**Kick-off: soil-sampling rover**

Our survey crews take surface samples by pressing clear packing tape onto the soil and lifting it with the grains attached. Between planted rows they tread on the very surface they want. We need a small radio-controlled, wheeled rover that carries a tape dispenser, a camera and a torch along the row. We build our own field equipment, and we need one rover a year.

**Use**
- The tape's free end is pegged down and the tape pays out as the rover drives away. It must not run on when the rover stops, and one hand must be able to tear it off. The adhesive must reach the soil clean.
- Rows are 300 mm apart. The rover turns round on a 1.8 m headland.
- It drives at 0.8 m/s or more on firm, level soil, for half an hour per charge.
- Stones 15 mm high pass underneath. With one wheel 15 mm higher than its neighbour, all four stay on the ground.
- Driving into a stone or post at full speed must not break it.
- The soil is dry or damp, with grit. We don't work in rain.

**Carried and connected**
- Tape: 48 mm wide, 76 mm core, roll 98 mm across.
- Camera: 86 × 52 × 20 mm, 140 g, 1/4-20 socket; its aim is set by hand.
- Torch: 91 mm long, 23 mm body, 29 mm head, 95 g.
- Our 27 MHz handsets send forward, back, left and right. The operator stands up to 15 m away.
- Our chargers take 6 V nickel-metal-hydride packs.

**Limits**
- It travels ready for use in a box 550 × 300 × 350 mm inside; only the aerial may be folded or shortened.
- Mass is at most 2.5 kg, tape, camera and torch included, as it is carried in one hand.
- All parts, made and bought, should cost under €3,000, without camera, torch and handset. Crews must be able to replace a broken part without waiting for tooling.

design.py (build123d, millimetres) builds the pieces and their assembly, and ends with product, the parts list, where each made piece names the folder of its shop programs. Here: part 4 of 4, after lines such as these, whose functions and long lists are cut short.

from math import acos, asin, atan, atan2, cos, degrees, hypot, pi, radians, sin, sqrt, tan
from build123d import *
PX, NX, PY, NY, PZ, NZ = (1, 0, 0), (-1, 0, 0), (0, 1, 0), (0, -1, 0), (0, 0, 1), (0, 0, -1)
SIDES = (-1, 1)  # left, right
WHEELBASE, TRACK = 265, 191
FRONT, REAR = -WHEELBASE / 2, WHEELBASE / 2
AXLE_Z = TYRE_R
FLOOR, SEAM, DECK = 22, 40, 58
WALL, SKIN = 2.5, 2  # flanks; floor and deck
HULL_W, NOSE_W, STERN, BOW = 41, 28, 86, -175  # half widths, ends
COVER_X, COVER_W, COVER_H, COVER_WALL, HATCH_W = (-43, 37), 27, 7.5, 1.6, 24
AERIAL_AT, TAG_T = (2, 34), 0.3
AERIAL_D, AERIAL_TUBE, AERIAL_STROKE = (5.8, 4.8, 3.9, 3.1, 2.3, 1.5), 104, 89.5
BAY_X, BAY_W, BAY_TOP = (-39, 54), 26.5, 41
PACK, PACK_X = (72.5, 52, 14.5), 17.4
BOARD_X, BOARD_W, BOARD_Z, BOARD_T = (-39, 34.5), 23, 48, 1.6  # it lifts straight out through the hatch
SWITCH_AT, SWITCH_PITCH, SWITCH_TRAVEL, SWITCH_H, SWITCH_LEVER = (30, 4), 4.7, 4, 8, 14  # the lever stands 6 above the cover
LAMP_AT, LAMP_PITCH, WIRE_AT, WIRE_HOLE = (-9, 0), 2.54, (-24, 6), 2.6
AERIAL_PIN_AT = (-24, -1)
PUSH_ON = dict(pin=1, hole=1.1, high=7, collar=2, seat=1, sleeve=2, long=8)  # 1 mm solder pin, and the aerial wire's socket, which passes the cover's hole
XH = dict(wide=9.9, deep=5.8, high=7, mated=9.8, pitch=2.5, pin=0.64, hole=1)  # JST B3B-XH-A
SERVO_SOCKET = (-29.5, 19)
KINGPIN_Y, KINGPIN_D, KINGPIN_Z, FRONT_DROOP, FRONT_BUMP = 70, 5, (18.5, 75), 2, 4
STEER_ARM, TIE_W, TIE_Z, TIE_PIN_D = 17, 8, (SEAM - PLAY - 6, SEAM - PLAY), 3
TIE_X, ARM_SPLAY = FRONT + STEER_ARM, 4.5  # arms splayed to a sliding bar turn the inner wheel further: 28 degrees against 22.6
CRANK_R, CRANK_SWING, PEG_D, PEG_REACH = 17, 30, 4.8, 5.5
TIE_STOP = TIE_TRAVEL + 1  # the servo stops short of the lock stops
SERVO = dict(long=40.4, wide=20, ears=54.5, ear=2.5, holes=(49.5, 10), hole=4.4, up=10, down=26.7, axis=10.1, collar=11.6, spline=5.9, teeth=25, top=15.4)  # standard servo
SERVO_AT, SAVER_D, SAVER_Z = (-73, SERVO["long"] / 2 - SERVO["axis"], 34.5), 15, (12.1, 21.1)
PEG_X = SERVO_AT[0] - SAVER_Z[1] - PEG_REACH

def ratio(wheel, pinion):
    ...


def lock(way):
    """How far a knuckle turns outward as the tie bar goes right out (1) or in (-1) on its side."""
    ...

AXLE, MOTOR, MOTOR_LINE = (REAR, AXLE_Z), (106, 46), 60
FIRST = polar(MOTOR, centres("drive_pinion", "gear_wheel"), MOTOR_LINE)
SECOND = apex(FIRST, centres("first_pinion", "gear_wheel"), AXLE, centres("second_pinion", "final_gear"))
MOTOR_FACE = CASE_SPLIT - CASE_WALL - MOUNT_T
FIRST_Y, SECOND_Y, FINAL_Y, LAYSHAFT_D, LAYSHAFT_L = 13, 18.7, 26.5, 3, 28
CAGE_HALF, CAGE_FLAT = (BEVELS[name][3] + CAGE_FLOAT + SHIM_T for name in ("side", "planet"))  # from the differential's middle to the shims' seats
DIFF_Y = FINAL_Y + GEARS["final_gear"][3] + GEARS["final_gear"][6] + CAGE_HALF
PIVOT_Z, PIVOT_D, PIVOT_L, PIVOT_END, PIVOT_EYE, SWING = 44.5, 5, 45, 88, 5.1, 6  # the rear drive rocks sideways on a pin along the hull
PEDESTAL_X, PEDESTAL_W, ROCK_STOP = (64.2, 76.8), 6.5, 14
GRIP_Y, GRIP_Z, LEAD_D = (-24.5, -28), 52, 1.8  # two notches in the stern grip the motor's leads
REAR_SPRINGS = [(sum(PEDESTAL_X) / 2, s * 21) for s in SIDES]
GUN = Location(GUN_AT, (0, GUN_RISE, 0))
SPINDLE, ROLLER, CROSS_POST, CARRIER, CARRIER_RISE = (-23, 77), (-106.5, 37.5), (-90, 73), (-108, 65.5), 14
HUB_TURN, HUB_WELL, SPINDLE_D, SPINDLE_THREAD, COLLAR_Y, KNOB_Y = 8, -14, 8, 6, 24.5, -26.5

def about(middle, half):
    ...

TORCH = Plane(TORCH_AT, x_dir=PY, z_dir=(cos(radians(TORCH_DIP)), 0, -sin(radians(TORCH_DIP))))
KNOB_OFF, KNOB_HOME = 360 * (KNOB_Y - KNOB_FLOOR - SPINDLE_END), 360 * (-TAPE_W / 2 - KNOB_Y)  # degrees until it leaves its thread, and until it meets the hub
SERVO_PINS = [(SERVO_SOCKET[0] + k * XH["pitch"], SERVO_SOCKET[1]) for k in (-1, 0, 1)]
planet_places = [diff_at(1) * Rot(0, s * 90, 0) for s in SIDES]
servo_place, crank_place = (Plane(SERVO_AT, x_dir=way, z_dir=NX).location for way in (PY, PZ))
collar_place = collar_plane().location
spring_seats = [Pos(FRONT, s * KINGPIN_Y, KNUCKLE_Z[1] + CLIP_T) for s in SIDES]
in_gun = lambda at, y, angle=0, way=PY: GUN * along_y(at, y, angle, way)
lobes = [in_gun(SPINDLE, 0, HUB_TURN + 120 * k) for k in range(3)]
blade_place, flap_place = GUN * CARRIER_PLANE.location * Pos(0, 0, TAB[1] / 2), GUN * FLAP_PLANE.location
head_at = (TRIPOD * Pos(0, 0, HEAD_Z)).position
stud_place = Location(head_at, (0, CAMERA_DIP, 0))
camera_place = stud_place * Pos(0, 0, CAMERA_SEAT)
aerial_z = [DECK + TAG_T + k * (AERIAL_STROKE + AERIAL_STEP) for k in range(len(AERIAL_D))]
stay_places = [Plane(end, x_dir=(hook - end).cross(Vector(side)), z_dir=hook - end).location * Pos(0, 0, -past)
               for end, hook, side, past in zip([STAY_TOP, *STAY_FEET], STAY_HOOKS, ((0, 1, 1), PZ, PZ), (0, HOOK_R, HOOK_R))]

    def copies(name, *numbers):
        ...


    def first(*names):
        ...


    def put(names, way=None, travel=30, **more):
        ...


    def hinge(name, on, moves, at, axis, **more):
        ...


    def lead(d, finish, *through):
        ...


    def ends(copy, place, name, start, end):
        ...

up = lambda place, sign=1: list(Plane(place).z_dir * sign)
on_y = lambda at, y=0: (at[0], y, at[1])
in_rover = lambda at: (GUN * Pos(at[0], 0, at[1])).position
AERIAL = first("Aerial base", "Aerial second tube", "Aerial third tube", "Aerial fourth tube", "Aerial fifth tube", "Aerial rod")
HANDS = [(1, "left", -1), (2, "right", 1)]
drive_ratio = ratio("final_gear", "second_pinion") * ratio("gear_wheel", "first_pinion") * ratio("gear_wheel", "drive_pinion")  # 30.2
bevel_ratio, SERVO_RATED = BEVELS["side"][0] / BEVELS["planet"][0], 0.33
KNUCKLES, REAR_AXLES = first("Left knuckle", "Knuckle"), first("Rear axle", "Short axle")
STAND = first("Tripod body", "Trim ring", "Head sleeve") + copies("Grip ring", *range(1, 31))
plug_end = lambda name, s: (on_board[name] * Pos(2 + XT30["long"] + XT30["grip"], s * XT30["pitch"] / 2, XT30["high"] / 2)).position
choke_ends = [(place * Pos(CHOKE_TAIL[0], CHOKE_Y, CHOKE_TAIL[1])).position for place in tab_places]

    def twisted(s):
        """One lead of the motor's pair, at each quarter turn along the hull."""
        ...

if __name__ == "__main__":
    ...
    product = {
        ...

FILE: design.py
        "joints": [
            hinge("rear swing", "hull", "rear drive", (sum(PEDESTAL_X) / 2, 0, PIVOT_Z), PX, range=[-SWING, SWING]),
            hinge("drive axle", "rear drive", "differential", on_y(AXLE, DIFF_Y), NY),
            *[hinge(f"{hand} half axle", "differential", f"{hand} rear wheel", on_y(AXLE, DIFF_Y + s * CAGE_HALF), NY) for n, hand, s in HANDS],
            *[hinge(f"planet {n}", "differential", f"planet {n}", on_y(AXLE, DIFF_Y), up(place)) for n, place in enumerate(planet_places, 1)],
            hinge("second gear", "rear drive", "second gear", on_y(SECOND, FINAL_Y), NY),
            hinge("first gear", "rear drive", "first gear", on_y(FIRST, SECOND_Y), NY),
            hinge("drive rotor", "rear drive", "drive rotor", on_y(MOTOR, MOTOR_FACE), NY),
            hinge("steering", "hull", "crank", SERVO_AT, NX, range=[-CRANK_SWING, CRANK_SWING]),
            {"name": "tie bar", "type": "slide", "on": "hull", "moves": "tie bar", "at": [TIE_X, 0, sum(TIE_Z) / 2], "axis": PY, "range": about(0, TIE_STOP)},
            *[{"name": f"{hand} kingpin", "type": "turn-slide", "on": "hull", "moves": f"{hand} knuckle", "at": [FRONT, s * KINGPIN_Y, AXLE_Z], "axis": PZ,
               "range": {"slide": [-FRONT_DROOP, FRONT_BUMP], "turn": sorted(s * lock(way) for way in SIDES)}} for n, hand, s in HANDS],
            *[hinge(f"{hand} wheel", f"{hand} knuckle", f"{hand} wheel", (FRONT, s * TRACK / 2, AXLE_Z), NY) for n, hand, s in HANDS],
            hinge("tape hub", "hull", "tape", in_rover(SPINDLE), NY, holds_by=["Brake washer-1", "Tape hub-1"]),
            {"name": "brake knob", "type": "screw", "on": "hull", "moves": "knob", "at": list(in_rover(SPINDLE)), "axis": PY, "pitch": 1, "range": [-KNOB_OFF, KNOB_HOME], "comes_out": True},
            hinge("roller", "hull", "roller", in_rover(ROLLER), NY),
            {"name": "ball head", "type": "ball", "on": "rear drive", "moves": "camera", "at": list(head_at), "axis": up(stud_place),
             "range": {"tilt": [-25, 25], "lean": [-25, 25], "turn": [-180, 180]}, "holds_by": first("Ball stud", "Tripod body")},
            {"name": "switch", "type": "slide", "on": "hull", "moves": "switch lever", "at": [*SWITCH_AT, DECK], "axis": PY, "range": [0, SWITCH_TRAVEL], "holds_by": first("Switch lever", "Switch")},
            *[{"name": f"aerial {k}", "type": "slide", "on": f"aerial section {k}" if k > 1 else "hull", "moves": f"aerial section {k + 1}", "at": [*AERIAL_AT, aerial_z[k]], "axis": PZ,
               "range": [-AERIAL_STROKE, 0], "holds_by": [AERIAL[k], AERIAL[k - 1]]} for k in range(1, len(AERIAL))],
        ],
        "stops": [
            {"joint": "brake knob", "at": KNOB_HOME, "between": first("Brake knob", "Tape hub")},
            *[{"joint": "rear swing", "at": s * SWING, "between": first("Motor case", "Tub")} for s in SIDES],
            *[{"joint": "tie bar", "at": s * TIE_STOP, "between": first("Tie bar", "Tub")} for s in SIDES],
            *[{"joint": f"{hand} kingpin.turn", "at": s * lock(way), "between": [KNUCKLES[n - 1], "Deck-1"]} for n, hand, s in HANDS for way in SIDES],
            *[{"joint": f"{hand} kingpin.slide", "at": at, "between": pair} for n, hand, s in HANDS
              for at, pair in ((-FRONT_DROOP, [f"Kingpin clip-{n}", f"Kingpin bush-{n}"]), (FRONT_BUMP, [KNUCKLES[n - 1], "Deck-1"]))],
        ],
        "loops": [
            {"type": "slot", "between": ["tie bar", "crank"], "at": [PEG_X, SERVO_AT[1], SERVO_AT[2] + CRANK_R], "axis": PX, "along": PZ},
        ],
        "followers": [{"joint": f"{hand} kingpin.turn", "between": [KNUCKLES[n - 1], f"Tie pin-{n}"], "pushed": True} for n, hand, s in HANDS],
        "couples": [
            {"follows": "second gear", "drive": "drive axle", "ratio": -ratio("final_gear", "second_pinion"), "between": first("Second pinion", "Final gear")},
            {"follows": "first gear", "drive": "second gear", "ratio": -ratio("gear_wheel", "first_pinion"), "between": ["First pinion-1", "Gear wheel-2"]},
            {"follows": "drive rotor", "drive": "first gear", "ratio": -ratio("gear_wheel", "drive_pinion"), "between": first("Drive pinion", "Gear wheel")},
            *[{"follows": f"planet {n}", "drive": "left half axle", "ratio": -bevel_ratio, "between": [f"Planet gear-{n}", "Side gear-1"]} for n in (1, 2)],
            {"follows": "right half axle", "drive": "planet 1", "ratio": 1 / bevel_ratio, "between": ["Side gear-2", "Planet gear-1"]},
        ],
        # Drive: the motor's torque at the 2 A that its PTC holds, and at stall, times the ratio and 0.8.
        # Steering: a third of the servo's stall torque, and that at which the saver gives way; tyres and friction ask 0.1 N m.
        "drives": [
            {"joint": "drive axle", "by": first("Drive motor", "Drive motor shaft"), "rated": round(0.0125 * drive_ratio * 0.8, 2), "peak": round(0.032 * drive_ratio * 0.8, 2), "speed": 1500},
            {"joint": "steering", "by": first("Steering servo", "Servo output"), "rated": SERVO_RATED, "peak": 0.45, "speed": 350},
        ],
        "tools": [{"on": "Tape hub-1", "at": list(in_rover(SPINDLE)), "payload_kg": 0.15}],
        "rolls": {"along": NX, "wheels": [["drive axle", "Tyre-3"], ["drive axle", "Tyre-4"], ["left wheel", "Tyre-1"], ["right wheel", "Tyre-2"]], "driven_by": "drive axle"},
        "springs": [
            *[ends(f"Front spring-{n}", spring_seats[n - 1], "front_spring", f"{hand} knuckle", "hull") for n, hand, s in HANDS],
            *[ends(f"Rear spring-{n}", Pos(*REAR_SPRINGS[n - 1], FLOOR + SKIN), "rear_spring", "hull", "rear drive") for n, hand, s in HANDS],
            ends("Brake spring-1", in_gun(SPINDLE, KNOB_Y), "brake_spring", "knob", "hull"),
            ends("Long stay spring-1", stay_places[0], "long_stay_spring", "hull", "hull"),
            *[ends(f"Short stay spring-{n}", stay_places[n], "short_stay_spring", "hull", "hull") for n in (1, 2)],
        ],
        # Supply: the 6 V pack, through its XT30 plug, the slow 4 A fuse and the main transistor that the switch works; 2.7 A at rated torques, 7 A for moments with motor and servo stalled.
        # 3.3 V rail: the board's regulator, 30 mA, for receiver, decoder and servo timer. Switching off cuts both rails; without a signal the bridge brakes and the servo centres.
        # Drive motor (5 A stalled): the bridge, a PTC that holds 2 A and trips from 3.5 A, XT30 plug, a twisted pair of 0.75 mm2, gripped in the stern, with a loop for the swing.
        # At its brushes: a 3.3 uH choke in each lead (560 ohm at 27 MHz), 100 nF from tab to tab, and 10 nF from each tab to the can.
        # Steering servo (2 A stalled): 6 V and the timer's pulses, XH plug, its own three cores, with a loop that lets the board out of the hatch.
        # Aerial: one white wire from the tag under its foot to a push-on plug on the board. It slides in the cover's hole, has a loop that lets the cover be laid aside, and its plug passes that hole.
        # Camera and torch have their own cells. There are no brakes or encoders.
        "cables": [
            *[lead(LEAD_D, finish, ("hull", plug_end("battery", s), NY), ("hull", (-30 - 2.5 * s, -18, 37), NZ), ("hull", (-30 - 2.5 * s, -6, 29), PY), ("hull", (PACK_X - PACK[0] / 2, 7 + 2.5 * s, 31), PX))
              for s, finish in zip(SIDES, ("black plastic", "red plastic"))],
            *[lead(LEAD_D, finish, ("hull", plug_end("drive", -s), PX), *twisted(-s), ("hull", (STERN - WALL / 2 - 3, y + 3, GRIP_Z), (1, -1, 0)), ("hull", (STERN - WALL / 2 + 3, y - 3, GRIP_Z), (1, -1, 0)),
                   *[("rear drive", at, way) for at, way in run], ("rear drive", choke_ends[s < 0], PY))
              for s, finish, y, run in (
                  (-1, "red plastic", GRIP_Y[0], [((90.5, -38, 48), (0.15, -1, -0.6)), ((101, -52, 37), PX), ((109, -45, 35.5), PY)]),
                  (1, "black plastic", GRIP_Y[1], [((89.5, -44, 55), (0, -1, 0.25)), ((96, -52, 56.5), PX), ((103, -45, 56.5), PY)]))],
            *[lead(1.2, finish, ("hull", (servo_place * Pos(SERVO["axis"], 0, 4 - SERVO["down"] - 1.2 * k)).position, PY), ("hull", (1.2 * k - 50.5, 24.4, 41), PZ),
                   *[("hull", (x, y, 50 + 1.2 * k), way) for x, y, way in ((-54, 14, NY), (-55, -14, NY), (-49, -20, PX), (-43, -14, PY), (-42.5, 8, PY))],
                   ("hull", (SERVO_SOCKET[0] - 8, SERVO_SOCKET[1] + 1.2 * k, 58.5), PZ), ("hull", (SERVO_SOCKET[0] - 4.5 + k, SERVO_SOCKET[1] + 1.2 * k, 63.3), PX), ("hull", (*pin, BOARD_Z + BOARD_T + XH["mated"]), NZ))
              for k, pin, finish in zip((-1, 0, 1), SERVO_PINS, ("brown plastic", "red plastic", "orange plastic"))],
            lead(1, "white plastic", ("hull", (*AERIAL_PIN_AT, BOARD_Z + BOARD_T + PUSH_ON["seat"] + PUSH_ON["long"]), PZ),
                 *[("hull", at, way) for at, way in (((-22, -5.5, 63), (0.4, -1, 0)), ((-20.5, -13, 62), NY), ((-28, -20, 61), NX), ((-36, -13, 60), PY), ((-36, 0, 59), PY), ((-29, WIRE_AT[1], 58.5), PX))],
                 ("hull", (*WIRE_AT, DECK + COVER_H - 2), PZ), ("hull", (*WIRE_AT, DECK + COVER_H + 1), PZ), ("hull", (-13, 19, 80), (1, 1, 0)), ("hull", (-2.5, 31, 72), NZ),
                 ("hull", (AERIAL_AT[0] - 10.5, AERIAL_AT[1], DECK + TAG_T), (-1, 0, -1))),
        ],
        "order": [
            put(first("Tub")), put(copies("Door insert", 1, 2), NZ), put(copies("Kingpin bush", 1, 2), PZ),
            {"group": "rear drive", "steps": [
                put(first("Motor case")), put(first("Axle bush"), NY), put(copies("Layshaft", 1, 2) + ["Axle bush-3"], PY),
                {"group": "drive motor", "steps": [put(first("Drive motor", "Drive motor shaft")), put(first("Drive pinion"), PY),
                                                   put(copies("Can capacitor", 1, 2), NY), put(copies("Choke", 1, 2) + first("Brush capacitor"), NY), put(first("Motor mount"), PY, 50)]},
                {"put": ["@drive motor"], "path": [[0, -14, 0], [0, 0, 70]]}, put(copies("Motor screw", 1, 2), PY),
                {"group": "first gear", "steps": [put(first("First pinion")), put(first("Gear wheel"), NY)]}, put(["@first gear"], PY),
                {"group": "second gear", "steps": [put(first("Second pinion")), put(["Gear wheel-2"], NY)]}, put(["@second gear"], PY),
                {"group": "axle", "steps": [
                    put(first("Differential cage")), put(["Side shim-2"], NY),
                    {"group": "right half", "steps": [put(first("Short axle")), put(["Side pin-2"], up(planet_places[1])), put(["Side gear-2"], NY)]}, put(["@right half"], NY, 75),
                    put(copies("Planet shim", 1, 2), NY), put(copies("Planet gear", 1, 2), NY), put(first("Planet pin"), up(planet_places[1]), 35),  # grease holds the shims until the pin is in
                    {"group": "left half", "steps": [put(first("Rear axle")), put(["Side pin-1"], up(planet_places[1])), put(["Side gear-1"], PY)]}, put(["@left half"], NY),
                    put(["Side shim-1"], NY, 145), put(first("Final gear"), NY, 145), put(copies("Cage screw", 1, 2, 3, 4), NY)]},
                put(["@axle"], PY, 145),
                {"group": "gear case", "steps": [put(first("Gear case")), put(["Axle bush-4"], NY, 60), put(["Axle bush-2"], PY)]}, put(["@gear case"], PY, 100),
                put(copies("Case screw", 1, 2, 3), PY), put(copies("Drive pin", 1, 2), up(planet_places[1]))]},
            put(copies("Rear spring", 1, 2), PZ), put(["@rear drive"], PZ), put(first("Pivot pin"), NX, PIVOT_L),
            {"group": "tie bar", "steps": [put(first("Tie bar")), put(copies("Tie pin", 1, 2), PZ)]}, put(["@tie bar"], PZ),
            {"group": "servo", "steps": [
                put(first("Servo mount")), put(first("Steering servo", "Servo output"), NZ), put(copies("Servo screw", 1, 2, 3, 4), NX),
                put(first("Saver arm"), NX), put(first("Saver screw", "Steering ball"), NX)]},
            put(["@servo"], PZ, 40), put(copies("Mount screw", 1, 2), PZ),
            *[step for n, hand, s in HANDS for step in (  # each kingpin stands in its lower bush, and guides its spring and then the deck
                {"group": f"{hand} knuckle", "steps": [put([KNUCKLES[n - 1]]), put([f"Stub axle-{n}"], (0, s, 0)), put([f"Kingpin-{n}"], PZ, 45), put(copies("Kingpin clip", n, n + 2), NX, 15)]},
                put([f"@{hand} knuckle"], PZ), put([f"Front spring-{n}"], PZ))],
            {"group": "deck", "steps": [
                put(first("Deck")), put(first("Aerial insert"), PZ), put(copies("Kingpin bush", 3, 4), NZ),
                {"group": "handle", "steps": [put(first("Handle")), put(copies("Handle insert", 1, 2), NZ), put(first("Frame insert"), up(GUN))]},
                put(["@handle"], PZ), put(first("Backing plate"), NZ), put(copies("Handle screw", 1, 2), NZ, 40)]},
            put(["@deck"], PZ, 40), put(copies("Hull screw", *range(1, 7)), NZ),
            {"group": "tripod", "steps": [  # its legs are bent to shape beforehand
                put(STAND + first("Ball stud", "Camera disc")), {"put": first("Wing stay"), "path": [up(collar_place, -12), [-15, 0, -4], [0, 80, 0]]},
                put(first("Leg clamp"), up(collar_place)), put(copies("Clamp screw", 1, 2), up(collar_place))]},
            put(["@tripod"], NY, 150), put(copies("Wing screw", 1, 2), PZ),
            put(first("Torch clip"), PZ), put(copies("Clip screw", 1, 2), PZ), put(first("Torch pad"), list(TORCH.y_dir)),
            {"group": "board", "steps": [
                put(first("Receiver board")), put(first("Switch", "Switch lever"), PZ), put(first("Lamp", "Steering socket", "Aerial pin") + ["Power socket-2"], PZ), put(first("Power socket"), NZ)]},
            put(["@board"], PZ), put(copies("Board screw", 1, 2, 3, 4), PZ),
            {"put": ["Power plug-2"], "path": [[8, 0, 0], [0, 0, 30]]}, put(first("Steering plug", "Aerial plug"), PZ), put(first("Centre cover"), PZ, 20),
            *[step for n, hand, s in HANDS for step in (
                {"group": f"{hand} front wheel", "steps": [put([f"Front rim-{n}"]), put([f"Wheel bush-{n}"], (0, -s, 0)), put([f"Tyre-{n}"], (0, s, 0), 40)]},
                put([f"@{hand} front wheel"], (0, s, 0)), put([f"Wheel washer-{n}"], (0, s, 0)), put([f"Wheel screw-{n}"], (0, s, 0)),
                {"group": f"{hand} rear wheel", "steps": [put([f"Rear rim-{n}"]), put([f"Tyre-{n + 2}"], (0, s, 0), 40)]},
                put([f"@{hand} rear wheel"], (0, s, 0)), put([f"Wheel washer-{n + 2}"], (0, s, 0)), put([f"Wheel screw-{n + 2}"], (0, s, 0)))],
            {"group": "frame", "steps": [put(first("Frame")), put(copies("Gusset", 1, 2), Vector(up(GUN)) + Vector(NY)), put(first("Spindle"), NY), put(first("Tape guide"), up(GUN)), put(copies("Guide rivet", 1, 2), up(GUN))]},
            put(["@frame"], up(GUN)), put(first("Frame washer"), up(GUN)), put(first("Frame screw"), up(GUN), 15),
            {"group": "cutter head", "steps": [
                put(first("Cutter head")), put(first("Head insert", "Roller shaft"), PY), put(first("Blade"), up(blade_place * Rot(0, 90, 0))), put(copies("Blade screw", 1, 2), up(blade_place)),
                put(first("Flap"), up(flap_place)), put(first("Flap clamp"), up(flap_place)), put(copies("Flap screw", 1, 2), up(flap_place)),
                {"group": "roller", "steps": [put(first("Roller core")), put(first("Roller sleeve"), NY, 55)]}, put(["@roller"], PY, 60)]},
            put(["@cutter head"], NY, 65), put(copies("Head screw", 1, 2), PY),
            {"group": "hub", "steps": [put(first("Tape hub")), *[put([f"Hub pad-{n}"], list(Plane(lobe).x_dir)) for n, lobe in enumerate(lobes, 1)]]},
            put(["@hub"], NY, 70), put(first("Brake washer"), NY), put(first("Brake spring"), NY),
            {"group": "knob", "steps": [put(first("Brake knob")), put(first("Brake nut"), NY)]}, put(["@knob"], NY),
            put(first("Tape roll", "Tape core"), NY, 70),
            # The three springs are hooked on, stretched to meet, and tied
            put(first("Long stay spring"), NY), put(["Short stay spring-1"], PZ), put(["Short stay spring-2"], PZ), put(first("Tie ring"), in_place="tied"), put(first("Tie tail"), in_place="tied"),
            put(first("Solder tag"), PZ), put(AERIAL, PZ),
            put(first("Torch", "Torch ring", "Torch lens"), list(TORCH.y_dir), 40),
            put(first("Camera", "Camera screen", "Camera lens") + copies("Camera trim", 1, 2), up(camera_place)),
            {"put": ["Power plug-1"], "path": [[0, -8, 0], [0, 0, -35]]}, put(first("Battery"), NZ, 20),
            put(first("Battery door"), (1, 0, -0.4), 12, turn={"at": [BAY_X[0] - 2, 0, FLOOR + SKIN], "axis": PY, "angle": 10}), put(copies("Door screw", 1, 2), NZ, 12),
        ],
        "show": [
            {"move": {"switch": SWITCH_TRAVEL}, "seconds": 0.3},
            {"move": {"ball head.tilt": 12}, "seconds": 0.7},
            {"move": {"drive axle": 300, "tape hub": 300, "roller": 840}, "seconds": 1.5, "steady": True},
            {"move": {"steering": CRANK_SWING, "left half axle": -20, "left kingpin.slide": 3}, "seconds": 0.6},
            {"move": {"steering": -CRANK_SWING, "left half axle": 0, "left kingpin.slide": 0}, "seconds": 0.9},
            {"move": {"steering": 0, "drive axle": 600, "tape hub": 600, "roller": 1680}, "seconds": 1.5},
            {"move": {"aerial 1": -70, "aerial 2": -AERIAL_STROKE, "ball head.tilt": 0}, "seconds": 0.8},
        ],
        "spec": {
            "size": [470, 228, 617], "volts": 6, "run_hours": 0.5, "mates": [["Ball stud-1", "1/4-20"]],
            "grams": 2000,
            "work": [{"drive": "steering", "by": "motor", "out": "left kingpin.turn", "travel": 50, "newtons": 65, "rated": 1000 * SERVO_RATED}],  # both tyres, turned on the spot
        },
    }
